Subject: Benchtop screwdriving machine with two platforms

Hello,

We build assembly equipment and sell it through dealers, who install, convert and repair it at their customers' plants with ordinary hand tools. They keep asking for a benchtop automatic screwdriving machine with two platforms, so that one operator can reload the first while the machine works on the second. We expect to sell 200 a year.

The first job is a phone of 70 x 140 mm. It takes M2 screws, 3 to 6 mm long, which arrive loose and are tightened to between 0.05 and 0.15 N m. We want 1.5 s a screw, and a return to any taught point within 0.02 mm. The phone must not be marked. Later jobs include tablets of up to 180 x 250 mm, and the bit must reach every point of one on either platform. Dealers will change fixtures on site and don't want to teach the points again each time. Each platform must carry 10 kg, and the head must carry 5 kg of extra equipment beside its driver. Operators drop screws, and these must not fall into the drives.

The machine has a bench place 950 mm wide, 800 mm deep and 750 mm high, moving parts included and mains lead excluded. It may weigh 80 kg. The rooms are dry and heated.

It has to run on 110 to 230 V single-phase mains through an IEC C14 inlet, and draw no more than 300 W. Air comes at 0.5 MPa through a 6 mm tube. The line computer talks RS232 through a nine-pin D-sub plug.

The emergency stop must follow ISO 13850: it cuts the power to the drives, and releasing the button starts nothing. The head must not sink when the power fails.

Please send us your proposal.

Regards

---

**What has to be started and stopped**

M2 screws need little force; pressing the bit home takes about 25 N. Moving masses size the machine. A platform with its 10 kg and about 3 kg of table and fixture makes 13 kg. The head is about 4.4 kg, or 9.4 kg with its extra equipment. At 1.5 s a screw the long moves need about 800 mm/s.

**Tables that come to the bit**

Tables 400 mm apart leave 220 mm between two 180 mm tablets, enough for a screw presenter and a console. The bit must then reach 200 + 90 = 290 mm to each side, so X travels 600 mm. A 250 mm tablet gets 300 mm of table travel.

A bridge that moves over fixed platforms would carry the loaded head plus roughly 9 kg of beam, columns, rails and motor, and would sweep over the operator's hands. A turntable with two tablets back to back sweeps 2 x √(180² + 125²) = 438 mm. That fits, but it swings past the hands too, and the head would still need its own fore-and-aft axis. I choose a fixed bridge at the rear, with the head on X and Z, and two independent tables, Y1 and Y2.

**Fetching the screw**

The shank of a 3 mm screw is shorter than its 4 mm head is wide, so the screw can tumble in a feed hose. The nozzle instead picks each screw by vacuum from one presenter between the tables. This costs a trip of about 190 mm each way.

**Belts across, a ball screw down**

A 10 mm lead at 800 mm/s means 4,800 rpm. A 12 mm screw over 680 mm is safe to about 3,300 rpm. X and Y therefore get 15 mm toothed belts on 20-tooth pulleys: 60 mm a turn, 800 rpm. The 1.2 N m stepper gives 1.2 / 0.00955 = 125 N holding and about 75 N at speed. A loaded table at 3 m/s² asks 13 x 3 = 39 N, about 50 N with friction.

Z must hold height, so it has a 12 x 10 ball screw, which a small brake can hold. Its 0.42 N m motor gives about 105 N at 1,800 rpm; 6.3 kg accelerating upward at 2 m/s² asks 6.3 x 11.8 = 74 N. A spring-applied brake holds 0.32 x 2π / 0.01 = 201 N against 62 N of weight.

**Guides and the ends of travel**

The bit hangs 127 mm ahead of the X rail seats. The loaded head's 92 N, taken there, makes 11.7 N m; two 12 mm rails 58 mm apart carry it as 202 N each. Each table runs on one 15 mm rail with two blocks. A 10 kg load at the table's far edge, 76 mm from the rail, makes 7.5 N m; one block of this size bears over 50 N m.

The Z slide runs inside the head cover, where extra equipment couldn't be screwed to it. A milled bracket on its right side therefore passes under the cover and offers four M5 threads beside it. Let 5 kg sit 70 mm beside the Z rail and 170 mm below the middle of its two carriages, which are 36 mm apart. Lifted at 2 m/s² and moved across at 6 m/s², it loads a carriage with 59 x 70 / 36 + 30 x 170 / 36 + 15 = about 270 N; one of this size bears over 2 kN.

Polyurethane bumpers catch a runaway. A table brings 4.2 J and crushes its bumper 4.8 of 8.3 mm. The bare head brings 1.4 J and crushes a pair 3.1 of 4.3 mm. With 5 kg added it would bring 3.0 J and need about 4.5 mm, so the PLC then holds X to 700 mm/s: 2.3 J and about 4 mm. It also holds X to 6 m/s², which asks 9.4 x 6 = 56 N, or 67 N with friction, of the motor's 75 N; 10 m/s² would ask 105 N.

**A frame of profiles between two plates**

Base sides, columns, beam and Y beds are 6063 extrusions. At 200 machines a year their dies pay, because the ledges, screw ports and rail pads come with the section. Castings would need the ledges machined and the ports drilled, and the same beam in steel would weigh nearly three times as much. Counting only the beam's top and bottom walls, I = 2 x 80 x 6 x 47² = 2.1 million mm⁴, so 92 N at mid-span bends it 0.004 mm.

Steel front and rear plates, 10 and 8 mm thick, tie sides and beds together. Dowels place them; the second of a bed's or column's pair sits in a slot, so that spacing errors don't jam it. Rail seats and shoulders are milled in one set-up. Carriages and head plates are milled 6061, and the fascia, head cover and console are laser-cut, bent 1.5 mm steel, which needs no press tools.

**Drives under a roof**

A cover strip roofs each Y bed. The carriage reaches out under its edges with thin wings and carries the table on two legs. Falling screws land on cover or deck. Through a bare side slot, 9.5 mm high, a screw could still roll in. A steel lip 3 mm high therefore lies on the deck under each edge of the cover, held by the deck's own screws; a screw's head rolls on a radius of 2 mm and can't climb it. Wings and cover edges clear the lip by at least 1 mm. The beam's upper slot, 7 mm wide, would be open upward, so an aluminium strip on the beam roofs it. The deck still needs sweeping.

**Locating the phone**

Phenolic laminate blocks carry the phone on ledges in one plane. An air cylinder with 100 mm² of working area pulls a jaw inward at 0.5 MPa x 100 mm² = 50 N. The phone meets two fixed blocks, one each side of the jaw's line, so it can't turn. Lengthwise the pocket is 140.4 mm, which leaves 0.4 mm of play. So far off its taught place, a phone's thread may be missed by an M2 screw; a spring that pushes the phone to one end isn't in the model yet and must be added. The jaw takes widths of 61 to 71 mm. A fixture is held by three screws and returns onto two dowels; its two air tubes and its sensor's lead have to come off too. The lead has a plug under the fixture plate, as it would otherwise have to be drawn out from the interface board.

**A driver that gives**

The bought driver covers 0.03 to 0.2 N m. It floats 6 mm on its slide against a spring, which limits the bit's force on the screw to about 25 N. The mouthpiece gives 8 mm, letting the bit follow a sunk screw. Its spring starts at 4.3 N, above the 2 N of suction. At the top of Z the mouth passes 18 mm over the fixed nests.

**Leads, air and the stop**

One cable chain serves the head and one serves each table. The stop button opens both channels of a safety relay. A contactor then cuts the 48 V motor supply and the driver's mains, and the Z brake shuts. Restarting takes a reset and then a start button. X and Y coast, at worst into their bumpers. If the clamps opened meanwhile, a loose part could fly off, so each clamp valve has two coils and keeps its position without power.

**Building and repairing it**

The beds and beam are built on the bench with their rails, motors and endless belts. Sides and beds go between the plates, then the electrics on the floor sheet, the left column, beam and right column. The beam's roof strip, the head, harness, decks with their lips, tables and fixtures follow. PLC, drives, relay and contactor lie under a deck hatch that lifts out with the presenter.

**Check against the email**

- **Screws and torque:** met; the driver's range contains 0.05 to 0.15 N m. **Phone:** not yet met; it needs the spring that takes up its 0.4 mm of play. Freedom from marks is to be tested.
- **1.5 s a screw:** missed. With the bare head, at 10 m/s² on X and 5 m/s² on Z, two X trips take 0.64 s, four Z moves of 22 to 30 mm 0.56 s and ten turns at 1,000 rpm 0.6 s: about 1.8 s for a 4 mm screw. It needs a 2,000 rpm driver with proven torque: 1.5 s, though 1.65 s for a 6 mm screw. Neither includes a pause to suck the screw up or to seat it, nor the short turn back that X makes once a screw to arrive from the same side; all this must still be timed. With 5 kg on the head, the slower X and Z at 2 m/s² add about 0.5 s. Will the buyer accept that?
- **0.02 mm return:** to be tested, and tight. Friction of 11 N against 125 N holding leaves a lag of about 0.017 mm, and there are no encoders. From the other side that makes 0.034 mm, so the PLC approaches every point from the same side, in teaching too. The test must include the homing after each loading. If it fails, X and Y need encoders.
- **Tablet reach:** met, 300 mm against 290 sideways and 146 mm against 125 each way along the table.
- **Fixture change without teaching:** to be tested; the dowel holes are 5.02 mm. Both are round, and a spacing error over 0.02 mm would jam a new fixture, so one must become a slot.
- **Repair with hand tools:** to be tested; the screws take hex keys, but new bearings on the ball screw need their shim chosen.
- **10 kg a platform:** met by the drive at 3 m/s². **5 kg on the head:** not yet shown for X. At 700 mm/s and 6 m/s² the bumpers keep about 0.3 mm and the motor 8 N, less what its rotor takes, all by estimate. Both must be measured before release, or X held slower. Z motor and brake carry it, the slide's bracket has the threads for it, and a Z carriage takes about 270 N of over 2 kN.
- **Dropped screws:** met on tables, covers and the beam's roofed slot, and at the deck's lips. Missed at the leads' ways, which must be closed: 16 mm grommets in the deck and a 32 x 21 mm bushing above the X motor are open beside their leads. A screw that bounces could still pass through the 6.5 mm between lip and cover; that is to be tested.
- **Size:** met without the guard, to be checked with it. Width is 740 mm over the columns and about 823 mm over the moving parts, because the head's hose swings out to 435 mm from the middle at the left and the cable chain to 388 mm at the right; depth is 684 mm over plug and regulator; height is 645 mm.
- **Mass:** met without the guard, 68 kg; to be weighed with it.
- **Mains, air and data connections:** met by a C14 inlet, supplies for 100 to 240 V, a 6 mm union and a D-sub 9 socket. **Dry, heated rooms:** met; steel sheets are painted, zinc-plated or stainless. **300 W:** to be tested. The three supplies can deliver 200 + 50 + 48 = 298 W, so with losses the draw could exceed the limit if all ran full, and the faster driver may need more than its 48 W. The cycle's draw must be worked out first.
- **Stop and power failure:** the circuit and brake provide both functions; they are to be tested on each machine. ISO 13850 also asks for at least performance level c, which must be worked out for the relay and its single contactor.
- **Guarding:** the front is open, and X and Y coast too long for a light curtain. The machine needs screens round the head and between the platforms, and a door at each platform, locked while table or head moves there. An open door must cut that table's drive, and the head's if it comes there, and a drive so cut must home again; all this must fit the bench place and the 12 kg left. Until then nobody may reload one platform while the other works.

The model below still lacks the guard, the faster driver, the phone's spring, the fixtures' slots and the closed leads' ways, and I won't release it without them.

design.py (build123d, millimetres) builds the pieces and their assembly, and ends with product, the parts list, where each made piece names the folder of its shop programs. Its other words: bodies: what moves as one, the first standing still; joins: how the copies of a body hold; joints: a tree, each at 0 in the pose drawn; stops: copies that meet at the end of a range; couples: gears, screws, belts and cables; springs: their two ends; cables: drawn only; order: each copy with the way it comes from, and how far; show: about six seconds of the product at work; carries: the load of its use; yearly: how many are made in a year; spec: the ratings, loads, sizes and flows of such a product; drives: what moves each axis; tools: tool points with their payload. Part 1 of 5:

FILE: design.py
"""Dual-platform automatic screwdriving machine: a bridge carries the driver along X and Z over two tables, Y1 and Y2."""

import math

from build123d import *


X_TRAVEL, Y_TRAVEL, Z_TRAVEL = 600, 300, 100
FLOAT, GIVE, JAW_STROKE = 6, 8, 10  # driver on its slide, mouthpiece in the nozzle, clamp jaw

# Screws: pitch, core drill, clearance hole, counterbore and its depth
PITCH = {3: 0.5, 4: 0.7, 5: 0.8, 6: 1.0}
CORE = {3: 2.5, 4: 3.3, 5: 4.2, 6: 5.0}
CLEAR = {3: 3.4, 4: 4.5, 5: 5.5, 6: 6.6}
BORE = {3: (6.5, 3.5), 4: (8, 4.5), 5: (10, 5.5)}
X_SUNK, Z_SUNK = 4, 3  # over the rails' carriages, so that the screws end 0.5 short of their floors
SINK = 2.24  # a countersink's diameter over the screw's
SHEET, BEND_R = 1.5, 1.5  # painted covers
EDGE_BREAK = 0.3  # filed before the coat, on cut edges of pieces that neither the tumbler takes nor the mill can hold
CLINCH_HOLE, STUD_HOLE = 4.2, 4  # for a clinch nut M3 and a clinch stud M4
DOWEL_D, DOWEL_L, DOWEL_PRESS, DOWEL_SLIP = 5, 16, 4.98, 5.02  # each dowel is pressed into one piece, and slips into the other
DOWEL_SLOT = 1  # in cross plates and columns the second dowel of a pair slips into a slot, so much longer toward the first

# Base; heights are from the bench
HALF_W = 343
BASE_Z, DECK_Z, DECK_T, FLOOR_T = 15, 128, 3, 4
FRONT_Y, BASE_L = 15, 545
REAR_Y = FRONT_Y + BASE_L
FLOOR_Z = BASE_Z + FLOOR_T
FRONT_T, REAR_T = 10, 8  # cross plates
SIDE_WALL, SIDE_PAD, SIDE_TOP, SIDE_FLANGE = 5, 10, 22, 30
SIDE_GROOVES = (38, 113)
SIDE_PORT_IN, SIDE_BOSS, SIDE_PORT_Z, PORT_THREAD_L = 11, 16.5, (62, 88), 18  # screw ports
FLOOR_SCREW_X, FLOOR_SCREW_Y, FOOT_Y = 322, (40, 290, 535), (110, 490)
HARNESS_Y, HARNESS_Z, HARNESS_WAY = 440, 78, (36, 30)  # from the base into the left column
FASCIA = [(FRONT_Y, DECK_Z), (0, DECK_Z), (-40, 107.5), (-40, 58), (-28, 58), (-28, BASE_Z), (FRONT_Y - 1, BASE_Z)]
CHEEK_SCREW_Z = (38, 102)
BUTTON_X, BUTTON_UP = (-200, -72, 0, 72, 200), 18
STOP_X, STOP_UP = 290, 22
ROCKER_X, PORT_X, LOWER_Z = 246, -281, 37
DECK_BUTTON_X, RED_Y, GREEN_Y = 98, 69, 42
DECK_HOLE_X, DECK_HOLE_Y, GROMMET_D = 122, 505, 20
DECK_HATCH_X, DECK_HATCH_Y, DECK_GAP = 102, 244, 0.3  # lifts out with the presenter: the way to PLC, drives, relay and contactor
BEARER_X, BEARER_L, DECK_HATCH_SCREW = (90, 110), 310, (96, 142)  # the strips that it lies on

# Bridge
COLUMN_W, COLUMN_D, COLUMN_Y, COLUMN_TOP = 27, 82, 429, 506
COLUMN_IN, COLUMN_OUT, COLUMN_END = 6, 4, 6  # walls
COLUMN_BOLT_Y, COLUMN_BOLT_Z, COLUMN_ACCESS = (402, 456), (44, 116), 10.5
COLUMN_RELIEF = (7, 26)  # in the right column, for the X idler: depth and height
CAP_T, CAP_SCREW = 2, 38
BEAM_Z, BEAM_H, BEAM_FRONT, BEAM_BACK, BEAM_WALL = 456, 100, 390, 470, 6
BEAM_PORT_Y, BEAM_PORT_Z = (408, 432), 42.5
BEAM_DOWEL = (407.5, 33)
X_WEB_Y, X_SEAT_Y, X_GROOVE = 407, 402, 19.5  # belt side of the web, rail seats
X_RAIL_Z, X_RAIL_L, X_BLOCK_X, X_SHOULDER = 29, 680, 18, 2
X_MOTOR_X, X_CENTRES, X_CLAMP_X = -314.5, 651, 11  # the clamp clears pulley and idler by 5.5 at the ends of the travel
X_COVER_Y, X_COVER_H, X_COVER_T, X_COVER_L = 375, 84, 2, 730
X_COVER_SCREW_X, X_COVER_SCREW_Z = 360, 15
SPACER_X, X_BUMPER_Z = 348.5, 24
X_CARRIAGE_L, X_LEG_Z, X_LEG_T, X_LEG_SCREW_X, X_LEG_DOWEL_X = 72, 47.5, 8, 28, 16
X_SENSOR_X, X_SENSOR_Y = 265, 397.5
SLOT_ROOF_Y, SLOT_ROOF_Z, SLOT_ROOF_SCREW = (374.5, 387.5, 390.5, 402), (2.5, 4.5), ((-320, -160, 0, 160, 320), 396.3)  # heights are over the beam: it clears the X carriage's legs by 1, and the X flag passes over it
BEAM_HOLE_X, BEAM_HOLE_Y, BEAM_HOLE, X_SENSOR_HOLE = -323, 450.5, (34, 23), (225, 419)
HATCH_X, HATCH_SCREWS = -305, [(-322, -40), (-322, 40), (-275, -40), (-275, 40)]  # over the X motor

# Y axes; x is from the axis's middle
Y_AXIS_X = 200
BED_Z, BED_IN, BED_OUT, BED_MOUTH, BED_PORT_X, BED_DOWEL = 94, 46, 51, 41, 57, (46, 120.5)
Y_RAIL_X, Y_RAIL_L, Y_BLOCK_Y, Y_SHOULDER = -14, 515, 31.5, (4, 2.5)
Y_BELT_X, Y_MOTOR_Y, Y_CENTRES, Y_FLAG_Y = 26, 525, 483, -48
Y_SENSOR_HOLE, LEAD_HOLE = (-23, -4.5), 7  # from the sensor
DECK_SCREW_X, DECK_SCREW_Y = 46, (30, 205, 370, 545)
DECK_LIP_W, DECK_LIP_H = 8, 3  # under the covers' edges; a rolling screw's head, 4 across, can't climb it
Y_COVER_W, Y_COVER_Z, Y_COVER_T, Y_COVER_LIP = 102, 148, 2.5, 10.5
END_PLATE_T, END_TOP, END_LOW = 3, (46, 143.5), (36, 133)
END_BLOCK_Z, END_BOLT = (112, 138), (24, 119)
TABLE_W, TABLE_L, TABLE_T, TABLE_Y, TABLE_Z = 124, 125, 10, 121.5, 160
LEG_T, LEG_SCREW_Y, WING_Z = 10, 42.5, (132, 136.5)
LEG_THREAD = (23.5, 137.5)  # spare threads in the legs' sides

# Fixture; x is outward from the machine's middle
FIXTURE_X, FIXTURE_Y, FIXTURE_Z, FIXTURE_T = (130, 228), (40, 204.5), 218, 10
RISER_X, RISER_L, RISER_T, RISER_SCREW = 180, 80, 10, 20
FIXTURE_SCREW_X, FIXTURE_DOWEL_X = (147, 188), 210  # three screws that the nests leave free, and two dowels: a fixture comes off whole
BAR_SCREW_X, BAR_X, BAR_T = (145, 153), (112, 158), 10
NEST_H, NEST_LEDGE, NEST_WALL, NEST_LEAD_IN = 23, 10, 11, 1.2
POCKET_L, JAW_LIFT = 140.4, 0.5  # for a phone of 70 x 140; the jaw runs clear of the plate
END_NEST_X, END_NEST_L, END_NEST_SCREW = 188, 66, 14
FRONT_NEST_Y, FRONT_NEST_D, REAR_NEST_D = 41, 22, 34
REAR_NEST_Y = FRONT_NEST_Y + POCKET_L + 2 * NEST_WALL
SIDE_NEST_X, SIDE_NEST_Y, SIDE_NEST_L, SIDE_NEST_D, SIDE_NEST_WALL, SIDE_NEST_SCREW = 144, (83.5, 124.5), 27, 28, 14, 7
JAW_X, JAW_Y, JAW_L, JAW_D, JAW_WALL, JAW_SCREWS = 244, 104, 64, 27, 15, (-20, -8, 8, 20)
CARRIER_X, CARRIER_T, CARRIER_L, CARRIER_H, CARRIER_SCREW = 240, 8, 60, 35, 16
CYLINDER_L, CYLINDER_W, CYLINDER_T, CYLINDER_PLATE, CYLINDER_SCREW = 56, 42, 17, 6, (190, 16)
CYLINDER_PORTS, THROTTLE_L = (-46, -20), 22  # elbow speed controllers
PRESENCE_AT, PRESENCE_HOLE = (179, 93), (208, 143)

# Belt drive, the same on X, Y1 and Y2: the origin is on the motor's axis, on the belt side of the web
WEB_T, BELT_H, BELT_W, CLAMP_H = 6, 11, 15, 24
HTD = dict(pitch=3, back=0.8, land=0.38, depth=1.1, root=0.8, tip=0.35)
GT2 = dict(pitch=2, back=0.38, land=0.25, depth=0.7, root=0.55, tip=0.25)
TEETH = 20
BELT_R = TEETH * HTD["pitch"] / (2 * math.pi)
MOTOR_BOLTS, MOTOR_PILOT, PILOT_BORE = 47.14, 38.1, 38.15  # NEMA 23
IDLER_SLOT, IDLER_SHIM = (-2, 1), 0.5  # the axle's way along the belt, from slack to taut
JACK_AT = (7, -11)  # across the belt, and height
CLAMP_L, CLAMP_SCREW, GRIP_SCREW_H = 18, (4.5, 1), 20.5

# Profile rails: width, height, waist, hole pitch, hole, counterbore and its depth; blocks: height, gap, width, body, length, steel length, holes along and across, thread and its depth
RAIL_12 = dict(w=12, h=8, waist=10, pitch=25, hole=3.5, head=6, sink=4.5, top=13, gap=3, wide=27, body=27, long=34.7, steel=21.7, along=15, across=20, thread=3, deep=3.5)
RAIL_12_LONG = RAIL_12 | dict(long=45.4, steel=32.4, along=20)
RAIL_15 = dict(w=15, h=15, waist=11, pitch=60, hole=4.5, head=7.5, sink=5.3, top=24, gap=4.3, wide=47, body=32, long=61.4, steel=39.4, along=30, across=38, thread=5, deep=8.9)
SENSOR_SCREW, FLAG_T, FLAG_L, FLAG_TIP, FLAG_REACH, FLAG_SCREW = 8, 1, 16, 6, 9, 4  # a flag's tip passes 2 over the floor of its sensor's slot
# Bumpers: diameter, height and the screw's seat
# At 800 mm/s the head (1.4 J) crushes a pair by 3.1 of their 4.3, and a loaded table (4.2 J) crushes one by 4.8 of its 8.3.
X_BUMPER, Y_BUMPER, Z_BUMPER = (10, 12, 6), (16, 14, 4), (10, 6, 2.5)

# Head: the origin is on the back plate's front face, level with the cover's lower edge
HEAD_Y, HEAD_Z = 363, 360
HEAD_HALF, HEAD_FRONT, HEAD_H, BAY_Y, BAY_Z = 41, -66, 232, 87, 169
COVER_END = 56  # the cover's top ends ahead of the chain's bracket, so that it lifts off
NOTCH_W, NOTCH_H, HEAD_SCREW_Z = 70, 13, (31, 115, 193)
BACK_T, BACK_Z = 10, (4, 205)
TOP_T, TOP_SCREW_X, TOP_DOWEL_X, BRACKET_SCREW_X = 8, (-30, 0, 30), 15, 25
Z_RAIL_Z, Z_RAIL_L, Z_BLOCK_Z, Z_SHOULDER = 105, 190, (137, 173), (3, 1.5)
SLIDE_HALF, SLIDE_WEB, SLIDE_T, SLIDE_CHANNEL, SLIDE_Z = 24, 8, 14, 14.5, (-8, 198)
SLIDE_BACK = -RAIL_12["top"]
SLIDE_FLOOR, SLIDE_FRONT = SLIDE_BACK - SLIDE_WEB, SLIDE_BACK - SLIDE_T
TOOL_T, TOOL_Z, TOOL_SCREW = 8, (-18, 44), (-5.5, (2, 20, 38))  # the bracket for extra equipment
TOOL_FOOT, TOOL_THREAD = ((30, 78), (-36, 0), (-18, -8)), ((52, 70), (-28, -8))
SCREW_Y, SCREW_LEAD, SCREW_L, Z_CENTRES = -43, 10, 150, 76
NUT_Z, NUT_D, NUT_BOLTS, HOLDER_H, HOLDER_SCREW = 156, 24, 11.3, 20, (19, 5)
NUT_BORE, SEAT_D, SEAT_RIM, SEAT_SHIM = 24.05, 22, 19, 0.2  # the ball nut; a pair of 708 bearings, and the shim that is chosen to preload them
HOUSING_H, HOUSING_SCREW, BEARINGS_H, PILOT_H = 15, (15, 10), 14, 2  # the upper bearing stands proud, and pilots the housing in the top plate
BRAKE_D, BRAKE_H, BRAKE_SCREW, HUB_L, HUB_COLLAR = 39, 14, 16.5, 22, 5
Z_MOTOR_BOLTS, Z_PULLEY_Z = 31, 213  # NEMA 17
Z_SENSOR_AT, Z_LOW_BUMPER, Z_TOP_BUMPER_Y = (29, 120), (12, 13), -17
Z_WIRE_HOLE, BRAKE_WIRE_HOLE = (33.5, 176), (33.5, 186)
X_FLAG_X, X_FLAG_Z = -33, 176
ANCHOR_L, ANCHOR_D, EYE_D, EYE_HOLE, EYE_T = 12, 4, 8, 4, 2  # from the seat to the middle of the eye, in which the spring's hook hangs
SPRING_X, SPRING_Y, TAB_Z, TAB_T, TAB_SCREWS = -31, SLIDE_BACK - ANCHOR_L, -38, 2, [(-19.5, 0), (-19.5, 18)]
FLOAT_RAIL_Z, FLOAT_RAIL_L, FLOAT_BLOCK_Z = 41.5, 95, 20
FLOAT_BACK = SLIDE_FLOOR - RAIL_12_LONG["top"]
FLOAT_T, FLOAT_TOP, FLOAT_NOTCH = 9, 44, (7, 11)  # the notch passes the ball screw's end
GUIDE_X, GUIDE_L, FLOAT_SPRING_L, LUG_SCREW_Z, LUG_SUNK = 17.5, 30, 20, (56, 68), 6.5
DRIVER_Y, DRIVER_D, DRIVER_CLAMP_Z, DRIVER_CLAMP_HALF, DRIVER_CLAMP_NOSE = -88, 33, (-10, 6), 26, 22
DRIVER_BORE, PINCH_X, PINCH_SLIT, DRIVER_CLAMP_SCREW_X = 33.02, -21.3, 2, 17
NOSE_Z, ADAPTER_L, BODY_L, PORT_DOWN, MOUTH_L = -34, 20, 25, 10.5, 22
BRACKET_HOLE, BRACKET_HOLE_D = (0, 182), 18

# Cable chains: pitch, outside width and height, the screws in an end link, the bundle of cables (middle, width, height), and the turn at each pin
X_CHAIN_AT = (-270, 446)
Y_CHAIN_AT, CHAIN_SCREW = (122, 400), 4.5
TONGUE_L, TONGUE_W, TONGUE_Z, TIE_W, TIE_T = 6, 6, 1.2, 2.5, 1  # the cables are tied to a tongue on each end link
X_CHAIN = dict(pitch=25, w=36, h=20, screws=[(5, -4), (15, -4)], bundle=(1.3, 14, 13.2), turns=[0] * 17 + [24] * 8 + [0] * 4 + [-12, 0])
Y_CHAIN = dict(pitch=20, w=24, h=15, screws=[(6, -CHAIN_SCREW), (6, CHAIN_SCREW)], bundle=(0, 13, 4), turns=[0] * 18 + [36] * 5 + [0])

# Console and presenter
CONSOLE_W, CONSOLE_Y, CONSOLE_D, CONSOLE_H, CONSOLE_SLOPE, CONSOLE_FLANGE = 158, 96, 138, 46, 18, 14
PANEL_L = CONSOLE_D / math.cos(math.radians(CONSOLE_SLOPE))
PANEL_SCREW_X, PANEL_SCREW_IN, CONSOLE_SCREW = (-64, 0, 64), 8, (68, (35, 100))
CONSOLE_WAY = (120, 94)  # through the console's floor and the deck, to the interface board's plugs
SCREEN_UP, BEZEL, SCREEN, SCREEN_CUT, SCREEN_SCREW = 69, (146, 104, 5), (100, 60), (131, 91), (69.5, 40)
BEZEL_RIM, BEZEL_STEP, SCREEN_DEPTH = 7, 0.6, 26
LAMP_X, LAMP_PITCH = 62, 12
PRESENTER_X, PRESENTER_Y, PRESENTER_W, PRESENTER_L, PRESENTER_H = 7, 268, 104, 180, 150
LEDGE_H, LEDGE_L, PLINTH_T, PRESENTER_SCREW = 97, 60, 10, (40, (20, 160))
PLINTH_EAR, PLINTH_EAR_W, PLINTH_SCREW_X, PLINTH_SET = 22, 52, 16, 3  # slotted ears: the pick point is set this far each way, onto the bit's line
HOPPER_Y, DISC_R, SCREW_SLOT = (84, 154), 20, 2.2  # rail and disc are those for M2

# Electrics and air on the floor, and in the rear plate
DRIVE_AT, DRIVE_SCREW = [(x, 404) for x in (-72, 48, -32, 8)], 56  # Y1, Y2, X, Z
MOTOR_SUPPLY_AT, MOTOR_SUPPLY, LOGIC_SUPPLY_AT, LOGIC_SUPPLY = (200, 270), (115, 215, 30), (200, 90), (82, 99, 30)
POWER_UNIT_AT, POWER_UNIT_SCREW = (-200, 170), 79
PLC_AT, PLC_SCREW = (0, 292), 70
RELAY_AT, RELAY_SCREW = (80, 404), 56
CONTACTOR_AT, CONTACTOR_SCREW = (-62, 510), 34
STRIP_AT, STRIP_SCREW = (285, 330), 50
BOARD_AT, BOARD, BOARD_SCREW, STANDOFF_H = (0, 165), (120, 70, 1.6), (55, 30), 8
BOARD_INPUTS = ["Y1 home", "X home", "Z home", "presence 1", "vacuum", "presenter", "presence 2", "Y2 home"]
BOARD_PLUGS = {**{name: (12 * k - 42, 27) for k, name in enumerate(BOARD_INPUTS)}, "PLC": (-28, -24), "valves": (8, -26), "fan": (24, -26), "24 V": (40, -26), "safety": (-48, 0), "brake": (-30, 0)}
VALVES_AT, VALVES_SCREW = (45, 520), 38
EJECTOR_AT, EJECTOR_SCREW = (-12, 512), 32
LOOM_X, MAINS_X, LOOM_Z, LANE = 112, 294, 82, 5  # the leads run in two looms, in lanes; the mains runs apart
CLIP_AT = [*((x, y) for x in (-LOOM_X, LOOM_X) for y in (126, 220, 335)), *((MAINS_X, y) for y in (126, 220, 420))]
EARTH_AT, BOND_AT = (285, 470), [(268, 490), (145, 85), (110, 85)]  # studs for the inlet's earth, and for the bonds
REAR_BOND, FRONT_BOND, FASCIA_BOND = (300, 100), (145, 70), (125, -12)
INLET_AT, FAN_AT, FAN_SCREW, AIR_AT = (290, 60), (-80, 70), 25, (158, 74)
REGULATOR_X, REGULATOR_OUT, REGULATOR_SCREW, REGULATOR_FOOT = 205, 25, (20, -16), 2  # outside, on the rear plate
SERVICE_AT, SERVICE_WAY, SERVICE_LAP, SERVICE_SCREW = (40, 72), (158, 76), 10, (84, 32)  # the way to valves and ejector


# ---------------------------------------------------------------- features that many pieces share

LOW = (Align.CENTER, Align.CENTER, Align.MIN)
HIGH = (Align.CENTER, Align.CENTER, Align.MAX)
CUT = Mode.SUBTRACT
FACING = {"+z": (0, 0, 0), "-z": (180, 0, 0), "+x": (0, 90, 0), "-x": (0, -90, 0), "+y": (-90, 0, 0), "-y": (90, 0, 0)}
LEFT, RIGHT = -1, 1
HANDS = (LEFT, RIGHT)


def both(value):
    return (-value, value)


def grid(us, vs):
    return [(u, v) for u in us for v in vs]


def toward(hand, axis="x"):
    return ("+" if hand > 0 else "-") + axis


def on(face, level, points):
    """Places on the face that looks that way, with z out of it; the points give the other two coordinates."""
    k = "xyz".index(face[1])
    return [Location((*p[:k], level, *p[k:]), FACING[face]) for p in points]


def within(frames, places, down=0):
    """The places as they lie in each of the frames, and so far below their face."""
    return [frame * place * Pos(0, 0, -down) for frame in frames for place in places]


def block(xs, ys, zs, mode=Mode.ADD):
    """A box between limits."""
    with Locations(tuple(sum(pair) / 2 for pair in (xs, ys, zs))):
        Box(*(abs(b - a) for a, b in (xs, ys, zs)), mode=mode)


def boss(places, d, height):
    with Locations(*places):
        Cylinder(d / 2, height, align=LOW)


def drill(places, d, depth):
    with Locations(*places):
        Cylinder(d / 2, depth, align=HIGH, mode=CUT)


def tap(places, size, depth):
    """A blind thread, with its core hole three pitches deeper."""
    drill(places, size, depth)
    drill(places, CORE[size], depth + 3 * PITCH[size])


def dowel_seat(places, depth=DOWEL_L / 2):
    """A blind hole that grips so much of a dowel."""
    drill(places, DOWEL_PRESS, depth + 1)


def dowel_slot(places, depth):
    """A slot along each place's x: its flanks fit a dowel, and its ends stay clear of it."""
    with BuildSketch(*[Plane(place) for place in places]) as slots:
        SlotCenterToCenter(DOWEL_SLOT, DOWEL_SLIP)
    extrude(slots.sketch, amount=-depth, mode=CUT)


def counterbore(places, size, depth, sunk=None):
    drill(places, CLEAR[size], depth)
    drill(places, BORE[size][0], sunk or BORE[size][1])


def countersink(places, d, mouth):
    """A cone of 90 degrees from the mouth's diameter down to the hole's."""
    with Locations(*places):
        Cone(d / 2, mouth / 2, (mouth - d) / 2, align=HIGH, mode=CUT)


def outline(points):
    """A face through corners (u, v) or (u, v, radius)."""
    corners, edges, ends = [Vector(*p[:2]) for p in points], [], []
    for k, (corner, point) in enumerate(zip(corners, points)):
        back, ahead = (corners[k - 1] - corner).normalized(), (corners[(k + 1) % len(corners)] - corner).normalized()
        radius, half = (point[2] if len(point) > 2 else 0), math.acos(max(-1, min(1, back.dot(ahead)))) / 2
        reach = radius / math.tan(half) if radius else 0
        ends.append((corner + back * reach, corner + ahead * reach))
        if radius:
            middle = corner + (back + ahead).normalized() * (radius / math.sin(half) - radius)
            edges.append(Edge.make_three_point_arc(ends[-1][0], middle, ends[-1][1]))
    edges += [Edge.make_line(a[1], b[0]) for a, b in zip(ends, ends[1:] + ends[:1]) if (a[1] - b[0]).length > 1e-6]
    face = Face(Wire.combine(edges)[0])
    return face if face.normal_at().Z > 0 else -face


def mirrored(half, axis=0):
    """The corners of a symmetric outline, from those on one side."""
    return half + [tuple(-v if k == axis else v for k, v in enumerate(p)) for p in half[::-1]]


def beside(points, gap):
    """The line that runs at this gap to the left of a line of corners."""
    ways = [(Vector(*b) - Vector(*a)).normalized() for a, b in zip(points, points[1:])]
    normals = [Vector(-w.Y, w.X) for w in ways]
    mitres = [(a + b) / (1 + a.dot(b)) for a, b in zip(normals[:1] + normals, normals + normals[-1:])]
    return [(u + gap * m.X, v + gap * m.Y) for (u, v), m in zip(points, mitres)]


def bent(points, t=SHEET, radius=BEND_R):
    """The section of a bent strip: the points follow one face, and the metal lies to their left."""
    lefts = [(b[0] - a[0]) * (c[1] - b[1]) > (b[1] - a[1]) * (c[0] - b[0]) for a, b, c in zip(points, points[1:], points[2:])]
    near = [(*p, r) for p, r in zip(points, [0, *(radius + t * left for left in lefts), 0])]
    far = [(*p, r) for p, r in zip(beside(points, t), [0, *(radius + t * (not left) for left in lefts), 0])]
    return outline(near + far[::-1])


def turned(points):
    """A half section (radius, z), ready to revolve about z."""
    return Plane.XZ * outline(points)


def thread(male, d, pitch, place, length):
    """A bought piece's thread, from the place downward."""
    ends = [[round(v, 3) for v in (place * Pos(0, 0, -depth)).position] for depth in (0, length)]
    return {"male": male, "d": d, "pitch": pitch, "from": ends[0], "to": ends[1]}


def holes(places, size, depth):
    return [thread(False, size, PITCH[size], place, depth) for place in places]


def rail_holes(rail, length):
    count = int((length - 10) // rail["pitch"]) + 1
    return [(k - (count - 1) / 2) * rail["pitch"] for k in range(count)]


def block_holes(rail):
    return grid(both(rail["along"] / 2), both(rail["across"] / 2))


def chain_pins(chain):
    """The chain's pins from its fixed end, as (along, height over its bed)."""
    pins, heading = [(0, chain["h"] / 2)], 0
    for turn in [0, *chain["turns"]]:
        heading += math.radians(turn)
        pins.append((pins[-1][0] + chain["pitch"] * math.cos(heading), pins[-1][1] + chain["pitch"] * math.sin(heading)))
    return pins


def chain_ends(chain):
    """The outer ends of the fixed and the moving end link, under their floors and in the middle of the bundle."""
    u, v = chain_pins(chain)[-1]
    return [Pos(x, chain["bundle"][0], z) for x, z in ((0, 0), (u, v - chain["h"] / 2))]


def chain_screws(chain):
    """Where the screws bear in the fixed and in the moving end link."""
    u, v = chain_pins(chain)[-1]
    return [on("+z", z + 2, [(x + along, across) for along, across in chain["screws"]]) for x, z in ((0, 0), (u, v - chain["h"] / 2))]


# ---------------------------------------------------------------- where the groups stand

ORIGIN = Location()
Y_AXES = [Pos(hand * Y_AXIS_X, 0, 0) for hand in HANDS]
TABLES = [axis * Pos(0, TABLE_Y, 0) for axis in Y_AXES]
Y_ENDS = [axis * Location((0, y, 0), (0, 0, turn)) for axis in Y_AXES for y, turn in ((FRONT_Y, 0), (REAR_Y, 180))]
Y_RAILS = [axis * Location((Y_RAIL_X, FRONT_Y + BASE_L / 2, BED_Z), (0, 0, 90)) for axis in Y_AXES]
BEAM = Pos(0, 0, BEAM_Z)
X_RAILS = [BEAM * Location((0, X_SEAT_Y, z), FACING["-y"]) for z in both(X_RAIL_Z)]
Y_DRIVE = Location((Y_BELT_X, Y_MOTOR_Y, BED_Z), (0, 0, -90))
X_DRIVE = Location((X_MOTOR_X, X_WEB_Y, 0), FACING["-y"])
DRIVES = [*(axis * Y_DRIVE for axis in Y_AXES), BEAM * X_DRIVE]  # Y1, Y2, X
IDLERS = [drive * Pos(centres, 0, 0) for drive, centres in zip(DRIVES, (Y_CENTRES, Y_CENTRES, X_CENTRES))]
CLAMPS = [drive * Pos(along, 0, 0) for drive, along in zip(DRIVES, [Y_MOTOR_Y - TABLE_Y] * 2 + [X_CLAMP_X - X_MOTOR_X])]
COLUMNS = {hand: Pos(hand * HALF_W, COLUMN_Y, 0) for hand in HANDS}
SPACERS = [BEAM * Location((hand * SPACER_X, X_COVER_Y + X_COVER_T, 0), (0, 90 - 90 * hand, 0)) for hand in HANDS]
HEAD = Pos(0, HEAD_Y, HEAD_Z)
UPRIGHT = Location(Plane((0, 0, 0), x_dir=(0, 0, 1), z_dir=(0, -1, 0)))  # a rail that stands on a face toward the front
Z_RAIL = HEAD * Pos(0, 0, Z_RAIL_Z) * UPRIGHT
FLOAT_RAIL = HEAD * Pos(0, SLIDE_FLOOR, FLOAT_RAIL_Z) * UPRIGHT
Z_TOP = HEAD * Pos(0, SCREW_Y, BACK_Z[1])
Z_BEARINGS = Z_TOP * Pos(0, 0, PILOT_H - BEARINGS_H)
Z_BRAKE, Z_HUB = Z_TOP * Pos(0, 0, -HOUSING_H), Z_BEARINGS * Pos(0, 0, -HUB_L)
Z_NUT = HEAD * Pos(0, SCREW_Y, NUT_Z)
Z_PULLEYS = [HEAD * Pos(0, SCREW_Y + y, Z_PULLEY_Z) for y in (0, Z_CENTRES)]
Z_MOTOR = Z_TOP * Location((0, Z_CENTRES, 0), (0, 0, 180))
DRIVER = HEAD * Pos(0, DRIVER_Y, 0)
NOZZLE = DRIVER * Pos(0, 0, NOSE_Z - ADAPTER_L)
GUIDE = HEAD * Pos(GUIDE_X, FLOAT_BACK - FLOAT_T / 2, FLOAT_TOP)
SENSORS = [*(table * Location((Y_BELT_X, Y_FLAG_Y, BED_Z), (0, 0, -90)) for table in TABLES), Location((X_SENSOR_X, X_SENSOR_Y, COLUMN_TOP), (0, 0, 180)), HEAD * Pos(Z_SENSOR_AT[0], 0, Z_SENSOR_AT[1]) * UPRIGHT]
Y_CARRIAGE_Z = BED_Z + RAIL_15["top"]
FLAGS = [table * Location((Y_BELT_X, Y_FLAG_Y, Y_CARRIAGE_Z), (0, 0, 90)) for table in TABLES]
Z_FLAG = HEAD * Pos(Z_SENSOR_AT[0], SLIDE_FRONT - FLAG_T, Z_SENSOR_AT[1]) * UPRIGHT
X_CHAIN_PLACE = Pos(*X_CHAIN_AT, COLUMN_TOP)
Y_CHAIN_PLACES = [Location((hand * Y_CHAIN_AT[0], Y_CHAIN_AT[1], DECK_Z), (0, 0, -90)) for hand in HANDS]
BRACKET_Z = COLUMN_TOP + chain_pins(X_CHAIN)[-1][1] - X_CHAIN["h"] / 2 - HEAD_Z
BAR_Z = DECK_Z + chain_pins(Y_CHAIN)[-1][1] - Y_CHAIN["h"] / 2
RISER_Y = [TABLE_Y + side * (TABLE_L - RISER_T) / 2 for side in HANDS]
FIXTURES = {hand: Pos(hand * FIXTURE_X[0], FIXTURE_Y[0], FIXTURE_Z) for hand in HANDS}
OUTWARD = [Location((0, JAW_Y, FIXTURE_Z), (0, 0, 90 - 90 * hand)) for hand in HANDS]  # x runs outward along each clamp
CYLINDER_X = CARRIER_X - CARRIER_T - CYLINDER_PLATE - JAW_STROKE
CYLINDERS = [frame * Pos(CYLINDER_X, 0, -FIXTURE_T - CYLINDER_T / 2) for frame in OUTWARD]
CYLINDER_BODIES = [cylinder * Rot(turn, 0, 0) for cylinder, turn in zip(CYLINDERS, (0, 180))]  # both have their speed controllers to the rear
CARRIERS = [frame * Pos(CARRIER_X, 0, JAW_LIFT) for frame in OUTWARD]
JAWS = [frame * Location((JAW_X, 0, JAW_LIFT), (0, 0, 90)) for frame in OUTWARD]
FRONT_NESTS = [Pos(hand * END_NEST_X, FRONT_NEST_Y, FIXTURE_Z) for hand in HANDS]
REAR_NESTS = [Location((hand * END_NEST_X, REAR_NEST_Y, FIXTURE_Z), (0, 0, 180)) for hand in HANDS]
SIDE_NESTS = [Location((hand * SIDE_NEST_X, y, FIXTURE_Z), (0, 0, -90 * hand)) for hand in HANDS for y in SIDE_NEST_Y]
PRESENCES = [Pos(hand * PRESENCE_AT[0], PRESENCE_AT[1], FIXTURE_Z) for hand in HANDS]
SLOPE = Location((0, *FASCIA[2]), (math.degrees(math.atan2(FASCIA[1][1] - FASCIA[2][1], FASCIA[1][0] - FASCIA[2][0])), 0, 0))
BUTTONS = [SLOPE * Pos(x, BUTTON_UP, 0) for x in BUTTON_X]
STOP = SLOPE * Pos(STOP_X, STOP_UP, 0)
ROCKER, PORT = on("-y", FASCIA[4][0], [(ROCKER_X, LOWER_Z), (PORT_X, LOWER_Z)])
RED_BUTTONS, GREEN_BUTTONS = (on("+z", DECK_Z, grid(both(DECK_BUTTON_X), [y])) for y in (RED_Y, GREEN_Y))
GROMMETS = on("+z", DECK_Z, grid((-DECK_HOLE_X, DECK_HOLE_X, PRESENTER_X), [DECK_HOLE_Y]))
DECK_HATCH = Pos(0, (DECK_HATCH_Y + REAR_Y) / 2, DECK_Z)
CONSOLE = Pos(0, CONSOLE_Y, DECK_Z)
PANEL_ON_CONSOLE = Location((0, 0, CONSOLE_H), (CONSOLE_SLOPE, 0, 0))
PANEL = CONSOLE * PANEL_ON_CONSOLE
TOUCHSCREEN = PANEL * Pos(0, SCREEN_UP, SHEET)
PLINTH = Pos(PRESENTER_X, PRESENTER_Y, DECK_Z)
PRESENTER = PLINTH * Pos(0, 0, PLINTH_T)
INLET, AIR = on("+y", REAR_Y + REAR_T, [INLET_AT, AIR_AT])
FAN = on("-y", REAR_Y, [FAN_AT])[0]
SERVICE = Pos(SERVICE_AT[0], REAR_Y + REAR_T, SERVICE_AT[1])
REGULATOR = Pos(REGULATOR_X, REAR_Y + REAR_T, AIR_AT[1])


def floor(at):
    return Pos(*at, FLOOR_Z)


# Earth tags, with y along the tail: the inlet's and three bonds' on the floor, then on the rear plate, front plate and fascia
EARTHS = [floor(EARTH_AT), *(floor(at) * Rot(0, 0, turn) for at, turn in zip(BOND_AT, (0, 180, 180))), on("-y", REAR_Y, [REAR_BOND])[0] * Rot(0, 0, 90),
          on("+y", FRONT_Y, [FRONT_BOND])[0], Location((*FASCIA_BOND, BASE_Z + SHEET), (0, 0, 90))]


# Hole patterns that two pieces share
SIDE_PORTS = grid(both(HALF_W - SIDE_PORT_IN), SIDE_PORT_Z)
BED_PORTS = [(hand * Y_AXIS_X + x, BED_Z) for hand in HANDS for x in both(BED_PORT_X)]
SIDE_DOWEL_Z = sum(SIDE_PORT_Z) / 2
BED_DOWELS = grid(both(BED_DOWEL[0]), [BED_DOWEL[1]])
PLATE_DOWELS = grid(both(HALF_W - SIDE_PORT_IN), [SIDE_DOWEL_Z]) + grid(both(Y_AXIS_X - BED_DOWEL[0]), [BED_DOWEL[1]])
PLATE_SLOTS = grid(both(Y_AXIS_X + BED_DOWEL[0]), [BED_DOWEL[1]])  # a bed's inner dowel places it, and the outer one levels it
END_BOLTS = [(hand * Y_AXIS_X + x, END_BOLT[1]) for hand in HANDS for x in both(END_BOLT[0])]
Y_JACKS = [(hand * Y_AXIS_X + Y_BELT_X + JACK_AT[0], BED_Z + JACK_AT[1]) for hand in HANDS]
X_JACK = (X_WEB_Y - JACK_AT[1], BEAM_Z + JACK_AT[0])
BEAM_PORTS = grid(BEAM_PORT_Y, both(BEAM_PORT_Z))
BEAM_DOWELS = grid([BEAM_DOWEL[0]], both(BEAM_DOWEL[1]))
SLOT_ROOF_HOLES = grid(SLOT_ROOF_SCREW[0], [SLOT_ROOF_SCREW[1]])
COLUMN_GRIP = DOWEL_L - COLUMN_IN  # of the dowels that enter the columns' inner walls
MOTOR_HOLES = grid(both(MOTOR_BOLTS / 2), both(MOTOR_BOLTS / 2))
Z_MOTOR_HOLES = grid(both(Z_MOTOR_BOLTS / 2), both(Z_MOTOR_BOLTS / 2))
X_BLOCK_HOLES = [(x + u, z + v) for x in both(X_BLOCK_X) for z in both(X_RAIL_Z) for u, v in block_holes(RAIL_12)]
Y_BLOCK_HOLES = [(Y_RAIL_X + v, y + u) for y in both(Y_BLOCK_Y) for u, v in block_holes(RAIL_15)]
Z_BLOCK_HOLES = [(v, z + u) for z in Z_BLOCK_Z for u, v in block_holes(RAIL_12)]
FLOAT_BLOCK_HOLES = [(v, FLOAT_BLOCK_Z + u) for u, v in block_holes(RAIL_12_LONG)]
CLAMP_HOLES = grid(both(CLAMP_SCREW[0]), [CLAMP_SCREW[1]])
Y_CLAMP_HOLES = [(Y_BELT_X + v, u) for u, v in CLAMP_HOLES]
LEG_HOLES = grid(both((TABLE_W - LEG_T) / 2), both(LEG_SCREW_Y))
LEG_DOWELS = grid(both((TABLE_W - LEG_T) / 2), [0])
X_LEG_HOLES = grid(both(X_LEG_SCREW_X), both(X_LEG_Z))
X_LEG_DOWELS = [(side * X_LEG_DOWEL_X, side * X_LEG_Z) for side in HANDS]
TOP_DOWELS = grid(both(TOP_DOWEL_X), [BACK_T / 2])
HOLDER_HOLES = grid(both(HOLDER_SCREW[0]), [-HOLDER_H / 2 + z for z in both(HOLDER_SCREW[1])])
HOUSING_HOLES = grid(both(HOUSING_SCREW[0]), both(HOUSING_SCREW[1]))
BRAKE_HOLES = grid(both(BRAKE_SCREW), [0])
NUT_HOLES = grid(both(NUT_BOLTS), both(NUT_BOLTS))
SENSOR_HOLES = on("+z", 0, grid(both(SENSOR_SCREW), [0]))
FLAG_HOLES = grid(both(FLAG_SCREW), [FLAG_REACH])
RISER_HOLES = grid([RISER_X + x for x in both(RISER_SCREW)], RISER_Y)
RISER_DOWELS = grid([FIXTURE_DOWEL_X], RISER_Y)
FIXTURE_HOLES = grid(FIXTURE_SCREW_X, RISER_Y[:1]) + [(FIXTURE_SCREW_X[0], RISER_Y[1])]
PANEL_HOLES = grid(PANEL_SCREW_X, (PANEL_SCREW_IN, PANEL_L - PANEL_SCREW_IN))
SCREEN_HOLES = grid(both(SCREEN_SCREW[0]), both(SCREEN_SCREW[1]))
CONSOLE_HOLES = grid(both(CONSOLE_SCREW[0]), CONSOLE_SCREW[1])
PRESENTER_HOLES = grid(both(PRESENTER_SCREW[0]), PRESENTER_SCREW[1])
PLINTH_HOLES = grid(both(PLINTH_SCREW_X), (-PLINTH_EAR / 2, PRESENTER_L + PLINTH_EAR / 2))
SERVICE_HOLES = grid(both(SERVICE_SCREW[0]), both(SERVICE_SCREW[1]))
DECK_HATCH_HOLES = grid(both(DECK_HATCH_SCREW[0]), (-DECK_HATCH_SCREW[1], 0, DECK_HATCH_SCREW[1]))
REGULATOR_HOLES = grid(both(REGULATOR_SCREW[0]), [REGULATOR_SCREW[1]])
BOARD_HOLES = grid(both(BOARD_SCREW[0]), both(BOARD_SCREW[1]))
PORT_HOLES = on("+z", 0, grid(both(12.5), [0]))  # D-sub 9
INLET_HOLES = on("+z", 0, grid(both(20), [0]))  # IEC 60320 C14
FAN_HOLES = on("+z", 0, grid(both(FAN_SCREW), both(FAN_SCREW)))
EARS = {  # units that are screwed down through their ears: screw size and places on the floor
    "drives": (4, within([floor(at) for at in DRIVE_AT], on("+z", 0, grid([0], both(DRIVE_SCREW))))),
    "power unit": (4, within([floor(POWER_UNIT_AT)], on("+z", 0, grid([0], both(POWER_UNIT_SCREW))))),
    "plc": (4, within([floor(PLC_AT)], on("+z", 0, grid(both(PLC_SCREW), [0])))),
    "relay": (4, within([floor(RELAY_AT)], on("+z", 0, grid([0], both(RELAY_SCREW))))),
    "strip": (4, within([floor(STRIP_AT)], on("+z", 0, grid([0], both(STRIP_SCREW))))),
    "valves": (4, within([floor(VALVES_AT)], on("+z", 0, grid(both(VALVES_SCREW), [0])))),
    "ejector": (4, within([floor(EJECTOR_AT)], on("+z", 0, grid([0], both(EJECTOR_SCREW))))),
    "contactor": (4, within([floor(CONTACTOR_AT)], on("+z", 0, grid([0], both(CONTACTOR_SCREW))))),
    "clips": (4, [floor(at) for at in CLIP_AT]),
}
EAR_T = 4


def supply_holes(size):
    return on("-z", 0, grid(both(size[0] / 2 - 20), both(size[1] / 2 - 25)))


SUPPLY_HOLES = within([floor(MOTOR_SUPPLY_AT)], supply_holes(MOTOR_SUPPLY)) + within([floor(LOGIC_SUPPLY_AT)], supply_holes(LOGIC_SUPPLY))


# ---------------------------------------------------------------- base


def side_section():
    """The base side as extruded: u is inward from its outer face."""
    low, high = SIDE_GROOVES
    with BuildSketch() as section:
        add(outline([
            (0, BASE_Z, 0.5), (SIDE_WALL, BASE_Z, 0.5), (SIDE_WALL, FLOOR_Z), (SIDE_FLANGE, FLOOR_Z, 0.5), (SIDE_FLANGE, FLOOR_Z + 6, 1), (SIDE_WALL, FLOOR_Z + 6, 2),
            (SIDE_WALL, 35, 1), (SIDE_PAD, 35, 1), (SIDE_PAD, 52, 1), (SIDE_WALL, 52, 1), (SIDE_WALL, 108, 1), (SIDE_PAD, 108, 1), (SIDE_PAD, 121, 1),
            (SIDE_FLANGE, 121, 1), (SIDE_FLANGE, DECK_Z - DECK_T, 0.5), (SIDE_TOP, DECK_Z - DECK_T), (SIDE_TOP, DECK_Z, 0.5),
            (14, DECK_Z), (13, DECK_Z - 1), (12, DECK_Z), (5, DECK_Z, 2), (0, DECK_Z - 5, 2),
            (0, high + 1), (1.5, high + 1), (1.5, high - 1), (0, high - 1), (0, low + 1), (1.5, low + 1), (1.5, low - 1), (0, low - 1)]))
        with Locations((SIDE_BOSS - 6.5, SIDE_DOWEL_Z)):
            RectangleRounded(13, SIDE_PORT_Z[1] - SIDE_PORT_Z[0] + 11, 3)
        with Locations(*[(SIDE_PORT_IN, z) for z in SIDE_PORT_Z]):
            Circle(CORE[6] / 2, mode=CUT)
    return section.sketch


def base_side(hand):
    with BuildPart() as side:
        section = side_section() if hand == LEFT else mirror(side_section(), Plane.YZ, mode=Mode.PRIVATE)
        extrude(Plane.XZ * section, amount=BASE_L, dir=(0, 1, 0))
        ports = grid([-hand * SIDE_PORT_IN], SIDE_PORT_Z)
        drill(on("-y", 0, ports) + on("+y", BASE_L, ports), 6, PORT_THREAD_L)
        drill(on(toward(hand), 0, grid([y - FRONT_Y for y in COLUMN_BOLT_Y], COLUMN_BOLT_Z)), 6, SIDE_PAD)
        drill(on(toward(hand), 0, grid([COLUMN_Y - FRONT_Y], COLUMN_BOLT_Z)), DOWEL_PRESS, SIDE_PAD)
        dowel = [(-hand * SIDE_PORT_IN, SIDE_DOWEL_Z)]
        dowel_seat(on("-y", 0, dowel) + on("+y", BASE_L, dowel))
        drill(on("-z", FLOOR_Z, grid([hand * (FLOOR_SCREW_X - HALF_W)], [y - FRONT_Y for y in FLOOR_SCREW_Y + FOOT_Y])), 5, 6)
        if hand == LEFT:
            with BuildSketch(Plane.YZ):
                with Locations((HARNESS_Y - FRONT_Y, HARNESS_Z)):
                    RectangleRounded(*HARNESS_WAY, 6)
            extrude(amount=SIDE_TOP, mode=CUT)
    return side.part


def make_base_side_left():
    return base_side(LEFT)


def make_base_side_right():
    return base_side(RIGHT)


def make_front_plate():
    half, low, high = HALF_W - SHEET, BASE_Z + 2, DECK_Z - SHEET
    with BuildPart() as plate:
        with BuildSketch(Plane.XZ):
            with Locations((0, (low + high) / 2)):
                RectangleRounded(2 * half, high - low, 1)
            with Locations((0, 72)):  # ways for the buttons' bodies and leads
                RectangleRounded(220, 76, 8, mode=CUT)
            with Locations((-STOP_X - 2, 72)):
                RectangleRounded(50, 76, 8, mode=CUT)
            (left, right), rocker = (STOP_X - 23, STOP_X + 27), ROCKER_X - 16  # for the stop button, and for the mains switch's tabs and receptacles
            add(outline([(rocker, LOWER_Z - 12, 4), (right, LOWER_Z - 12, 8), (right, 110, 8), (left, 110, 8), (left, LOWER_Z + 16, 4), (rocker, LOWER_Z + 16, 4)]), mode=CUT)
            with Locations(*grid(both(Y_AXIS_X), [56])):
                RectangleRounded(40, 40, 8, mode=CUT)
        extrude(amount=FRONT_T)
        drill(on("-y", -FRONT_T, SIDE_PORTS + BED_PORTS), CLEAR[6], FRONT_T)
        drill(on("-y", -FRONT_T, END_BOLTS + Y_JACKS), CLEAR[4], FRONT_T)
        drill(on("-y", -FRONT_T, PLATE_DOWELS), DOWEL_SLIP, FRONT_T)
        dowel_slot(on("-y", -FRONT_T, PLATE_SLOTS), FRONT_T)
        drill(on("-y", -FRONT_T, [FRONT_BOND]), 4, FRONT_T)
        for hand in HANDS:
            tap(on(toward(hand), hand * half, grid([-FRONT_T / 2], CHEEK_SCREW_Z)), 4, 9)
    return plate.part


def make_rear_plate():
    with BuildPart() as plate:
        with BuildSketch(Plane.XZ):
            add(outline(mirrored([(HALF_W, BASE_Z, 1), (HALF_W, DECK_Z - 5, 2), (HALF_W - 5, DECK_Z, 2)])))
            with Locations(INLET_AT):
                RectangleRounded(28, 32, 3, mode=CUT)
            with Locations(AIR_AT):
                Circle(7.25, mode=CUT)
            with Locations(SERVICE_AT):
                RectangleRounded(*SERVICE_WAY, 8, mode=CUT)
            with Locations(FAN_AT):  # the fan's grille
                with GridLocations(16, 1, 3, 1):
                    SlotOverall(42, 8, rotation=90, mode=CUT)
        extrude(amount=-REAR_T)
        drill(on("+y", REAR_T, SIDE_PORTS + BED_PORTS), CLEAR[6], REAR_T)
        drill(on("+y", REAR_T, END_BOLTS), CLEAR[4], REAR_T)
        drill(on("+y", REAR_T, PLATE_DOWELS), DOWEL_SLIP, REAR_T)
        dowel_slot(on("+y", REAR_T, PLATE_SLOTS), REAR_T)
        drill(on("+y", REAR_T, [(REGULATOR_X + x, AIR_AT[1] + z) for x, z in REGULATOR_HOLES]), 4, REAR_T)
        drill(within(on("+y", REAR_T, [INLET_AT]), INLET_HOLES), 3, REAR_T)
        drill(within(on("+y", REAR_T, [FAN_AT]), FAN_HOLES) + on("+y", REAR_T, [REAR_BOND]), 4, REAR_T)
        drill(on("+y", REAR_T, [(SERVICE_AT[0] + x, SERVICE_AT[1] + z) for x, z in SERVICE_HOLES]), 3, REAR_T)
    return plate.part


def make_service_hatch():
    with BuildPart() as hatch:
        with BuildSketch(Plane.XZ):
            RectangleRounded(*(side + 2 * SERVICE_LAP for side in SERVICE_WAY), 4)
        extrude(amount=-SHEET)
        drill(on("+y", SHEET, SERVICE_HOLES), CLEAR[3], SHEET)
    return hatch.part


def make_floor():
    here = [Pos(0, 0, -BASE_Z)]
    with BuildPart() as sheet:
        with BuildSketch():
            with Locations((0, FRONT_Y + BASE_L / 2)):
                RectangleRounded(2 * (HALF_W - SIDE_WALL) - 1, BASE_L - 1, 3)
            with Locations((0, 55)):  # cooling air comes in here
                with GridLocations(14, 1, 12, 1):
                    SlotOverall(44, 5, rotation=90, mode=CUT)
        extrude(amount=FLOOR_T)
        drill(on("+z", FLOOR_T, grid(both(FLOOR_SCREW_X), FLOOR_SCREW_Y + FOOT_Y)), CLEAR[5], FLOOR_T)
        for size, places in EARS.values():
            drill(within(here, places), size, FLOOR_T)
        drill(within(here, SUPPLY_HOLES, -FLOOR_T), CLEAR[4], FLOOR_T)
        drill(within(here, within([floor(BOARD_AT)], on("+z", 0, BOARD_HOLES))), 3, FLOOR_T)
        drill(within(here, EARTHS[:4]), 4, FLOOR_T)
    return sheet.part


def make_fascia():
    with BuildPart() as fascia:
        extrude(Plane.YZ * bent(FASCIA), amount=HALF_W - SHEET, both=True)
        chamfer([face.edges().sort_by(Axis.Y)[-1] for face in (fascia.faces().sort_by(Axis.Z)[k] for k in (0, -1))], EDGE_BREAK)
        drill(BUTTONS, 19.2, SHEET)
        drill([STOP], 22.3, SHEET)
        with BuildSketch(Plane(ROCKER)):
            Rectangle(28.5, 22)
        with BuildSketch(Plane(PORT)):
            RectangleRounded(19, 11, 2)
        extrude(amount=-SHEET, mode=CUT)
        drill(within([PORT], PORT_HOLES), CLEAR[3], SHEET)
        drill(EARTHS[-1:], STUD_HOLE, SHEET)
    return fascia.part


def make_fascia_cheek():
    radii = [0, 3, 3, 3, 1.5, 3]
    with BuildPart() as cheek:
        extrude(Plane.YZ * outline([(*p, r) for p, r in zip(FASCIA, radii)] + [(FRONT_Y, BASE_Z)]), amount=SHEET)
        drill(on("+x", SHEET, grid([FRONT_Y - FRONT_T / 2], CHEEK_SCREW_Z)), CLEAR[4], SHEET)
    return cheek.part


def deck_holes(points):
    places = on("+z", 0, points)
    drill(places, CLEAR[3], DECK_T)
    countersink(places, CLEAR[3], 3 * SINK)

DECK_ROWS = [y - FRONT_Y for y in DECK_SCREW_Y]


def make_outer_deck():
    """The screw holes are symmetric end for end, so one panel serves both sides."""
    width = HALF_W - SIDE_TOP - Y_AXIS_X - BED_MOUTH - DECK_GAP
    with BuildPart() as deck:
        block((0, width), (DECK_GAP, BASE_L - DECK_GAP), (-DECK_T, 0))
        drill(on("+z", 0, grid([DECK_SCREW_X - BED_MOUTH], DECK_ROWS)), CLEAR[3], DECK_T)
    return deck.part


def make_centre_deck():
    here, half, rear = [Pos(0, -FRONT_Y, -DECK_Z)], Y_AXIS_X - BED_MOUTH, BASE_L - DECK_GAP
    with BuildPart() as deck:
        with BuildSketch():
            add(outline(mirrored([(half, DECK_GAP), (half, rear), (DECK_HATCH_X, rear), (DECK_HATCH_X, DECK_HATCH_Y - FRONT_Y, 3)])))
            with Locations((0, CONSOLE_Y + CONSOLE_D / 2 - FRONT_Y)):
                RectangleRounded(*CONSOLE_WAY, 8, mode=CUT)
        extrude(amount=-DECK_T)
        drill(on("+z", 0, grid(both(Y_AXIS_X - DECK_SCREW_X), DECK_ROWS)), CLEAR[3], DECK_T)
        drill(within(here, RED_BUTTONS + GREEN_BUTTONS), 16.2, DECK_T)
        drill(within(here, GROMMETS[:2]), GROMMET_D, DECK_T)
        drill(within(here, within([CONSOLE], on("+z", 0, CONSOLE_HOLES))), 3, DECK_T)
        drill(within(here, within(Y_CHAIN_PLACES, chain_screws(Y_CHAIN)[0], 2)), 3, DECK_T)
    return deck.part


def make_deck_hatch():
    """Lies flush in the centre deck; its countersunk screws bring it back to the same place."""
    here = [DECK_HATCH.inverse()]
    with BuildPart() as hatch:
        with BuildSketch():
            RectangleRounded(2 * (DECK_HATCH_X - DECK_GAP), REAR_Y - DECK_HATCH_Y - 2 * DECK_GAP, 3)
        extrude(amount=-DECK_T)
        deck_holes(DECK_HATCH_HOLES)
        drill(within(here, GROMMETS[2:]), GROMMET_D, DECK_T)
        drill(within(here, within([PLINTH], on("+z", 0, PLINTH_HOLES))), 3, DECK_T)
    return hatch.part


def make_hatch_bearer():
    """Stitch-welded under the centre deck, 10 in every 60, so that the deck stays flat; x is from the machine's middle."""
    with BuildPart() as bearer:
        block(BEARER_X, both(BEARER_L / 2), (-DECK_T, 0))
        drill(on("+z", 0, [(x, y) for x, y in DECK_HATCH_HOLES if x > 0]), 3, DECK_T)
    return bearer.part


def make_deck_lip():
    """Keeps rolling screws out of a Y bed. It is bare, so that the deck's screws still earth the centre deck."""
    places = on("+z", DECK_LIP_H, grid([0], DECK_ROWS))
    with BuildPart() as lip:
        block(both(DECK_LIP_W / 2), (DECK_GAP, BASE_L - DECK_GAP), (0, DECK_LIP_H))
        drill(places, CLEAR[3], DECK_LIP_H)
        countersink(places, CLEAR[3], 3 * SINK)
    return lip.part


# ---------------------------------------------------------------- bridge


def column_section():
    """The column as extruded: u is outward from its inner face."""
    half = COLUMN_D / 2
    with BuildSketch() as section:
        add(outline(mirrored([(0, half, 1), (COLUMN_W - 4, half, 2), (COLUMN_W, half - 4, 2), (COLUMN_W, 18), (COLUMN_W - 0.8, 17), (COLUMN_W, 16)], axis=1)))
        with Locations(((COLUMN_IN + COLUMN_W - COLUMN_OUT) / 2, 0)):
            RectangleRounded(COLUMN_W - COLUMN_IN - COLUMN_OUT, COLUMN_D - 2 * COLUMN_END, 2, mode=CUT)
    return section.sketch


def column(hand):
    ys = lambda values: [y - COLUMN_Y for y in values]
    bolts = grid(ys(COLUMN_BOLT_Y), COLUMN_BOLT_Z) + [(y - COLUMN_Y, BEAM_Z + z) for y, z in BEAM_PORTS]
    lower, upper = ([(0, foot), (y - COLUMN_Y, BEAM_Z + z)] for foot, (y, z) in zip(COLUMN_BOLT_Z, BEAM_DOWELS))  # of the base side's dowels and the beam's
    with BuildPart() as post:
        section = column_section() if hand == RIGHT else mirror(column_section(), Plane.YZ, mode=Mode.PRIVATE)
        extrude(Plane.XY.offset(BASE_Z) * section, amount=COLUMN_TOP - BASE_Z, dir=(0, 0, 1))
        chamfer(post.edges().group_by(Axis.Z)[0], EDGE_BREAK)
        drill(on(toward(-hand), 0, bolts), CLEAR[6], COLUMN_IN)
        access = on(toward(hand), hand * COLUMN_W, bolts)  # the bolts' heads pass the outer wall
        drill(access, COLUMN_ACCESS, COLUMN_OUT)
        countersink(access, COLUMN_ACCESS, COLUMN_ACCESS + 2 * EDGE_BREAK)
        drill(on(toward(-hand), 0, lower), DOWEL_SLIP, COLUMN_IN)
        dowel_slot(on(toward(-hand), 0, upper), COLUMN_IN)
        drill(on("-y", -COLUMN_D / 2, grid([hand * (X_COVER_SCREW_X - HALF_W)], [BEAM_Z + z for z in both(X_COVER_SCREW_Z)])), 4, COLUMN_END)
        tap(on("+z", COLUMN_TOP, grid([hand * COLUMN_W / 2], both(CAP_SCREW))), 3, 8)
        if hand == RIGHT:  # the belt's jack screw and its idler
            jack = [(X_JACK[0] - COLUMN_Y, X_JACK[1])]
            drill(on("-x", 0, jack), CLEAR[4], COLUMN_IN)
            drill(on("+x", COLUMN_W, jack), 8, COLUMN_OUT)
            with BuildSketch(Plane.YZ):
                with Locations((X_WEB_Y - COLUMN_Y - 15, BEAM_Z)):
                    RectangleRounded(30, COLUMN_RELIEF[1], 5)
            extrude(amount=COLUMN_RELIEF[0], mode=CUT)
        else:  # ways for the harness
            with BuildSketch(Plane.YZ):
                with Locations((HARNESS_Y - COLUMN_Y, HARNESS_Z)):
                    RectangleRounded(*HARNESS_WAY, 6)
                with Locations((BEAM_HOLE_Y - COLUMN_Y, BEAM_Z)):
                    RectangleRounded(BEAM_HOLE[1], BEAM_H - 2 * BEAM_WALL, 5)
            extrude(amount=-COLUMN_IN, mode=CUT)
    return post.part


def make_column_left():
    return column(LEFT)


def make_column_right():
    return column(RIGHT)


def make_column_cap():
    half = COLUMN_D / 2
    with BuildPart() as cap:
        extrude(outline(mirrored([(0, half, 1), (COLUMN_W - 4, half, 2), (COLUMN_W, half - 4, 2)], axis=1)), amount=CAP_T)
        drill(on("+z", CAP_T, grid([COLUMN_W / 2], both(CAP_SCREW))), CLEAR[3], CAP_T)
    return cap.part


def beam_section(stock=0):
    """The beam as extruded, (y, z) about its middle height; the rails' seats, and the shoulders that they are pushed against, carry this stock."""
    half, inner, web_back = BEAM_H / 2, BEAM_H / 2 - BEAM_WALL, X_WEB_Y + WEB_T
    seat, shoulder = X_SEAT_Y - stock, X_RAIL_Z + RAIL_12["w"] / 2 - stock
    with BuildSketch() as section:
        add(outline(mirrored([
            (BEAM_BACK, half, 2), (BEAM_FRONT + 22, half), (BEAM_FRONT + 21, half - 0.8), (BEAM_FRONT + 20, half), (BEAM_FRONT, half, 1), (BEAM_FRONT, inner, 1), (X_SEAT_Y - X_SHOULDER, inner),
            (X_SEAT_Y - X_SHOULDER, shoulder), (seat, shoulder), (seat, X_GROOVE), (X_WEB_Y, X_GROOVE, 1)], axis=1)))
        port = BEAM_PORT_Y[1]
        add(outline(mirrored([
            (BEAM_BACK - BEAM_WALL, inner, 2), (port + 6, inner, 1), (port + 6, BEAM_PORT_Z - 6, 3), (port - 6, BEAM_PORT_Z - 6, 3), (port - 6, inner, 1), (web_back + 1, inner, 1),
            (web_back + 1, BEAM_PORT_Z - 5), (web_back, BEAM_PORT_Z - 6)], axis=1)), mode=CUT)
        with Locations(*BEAM_PORTS):
            Circle(CORE[6] / 2, mode=CUT)
    return section.sketch
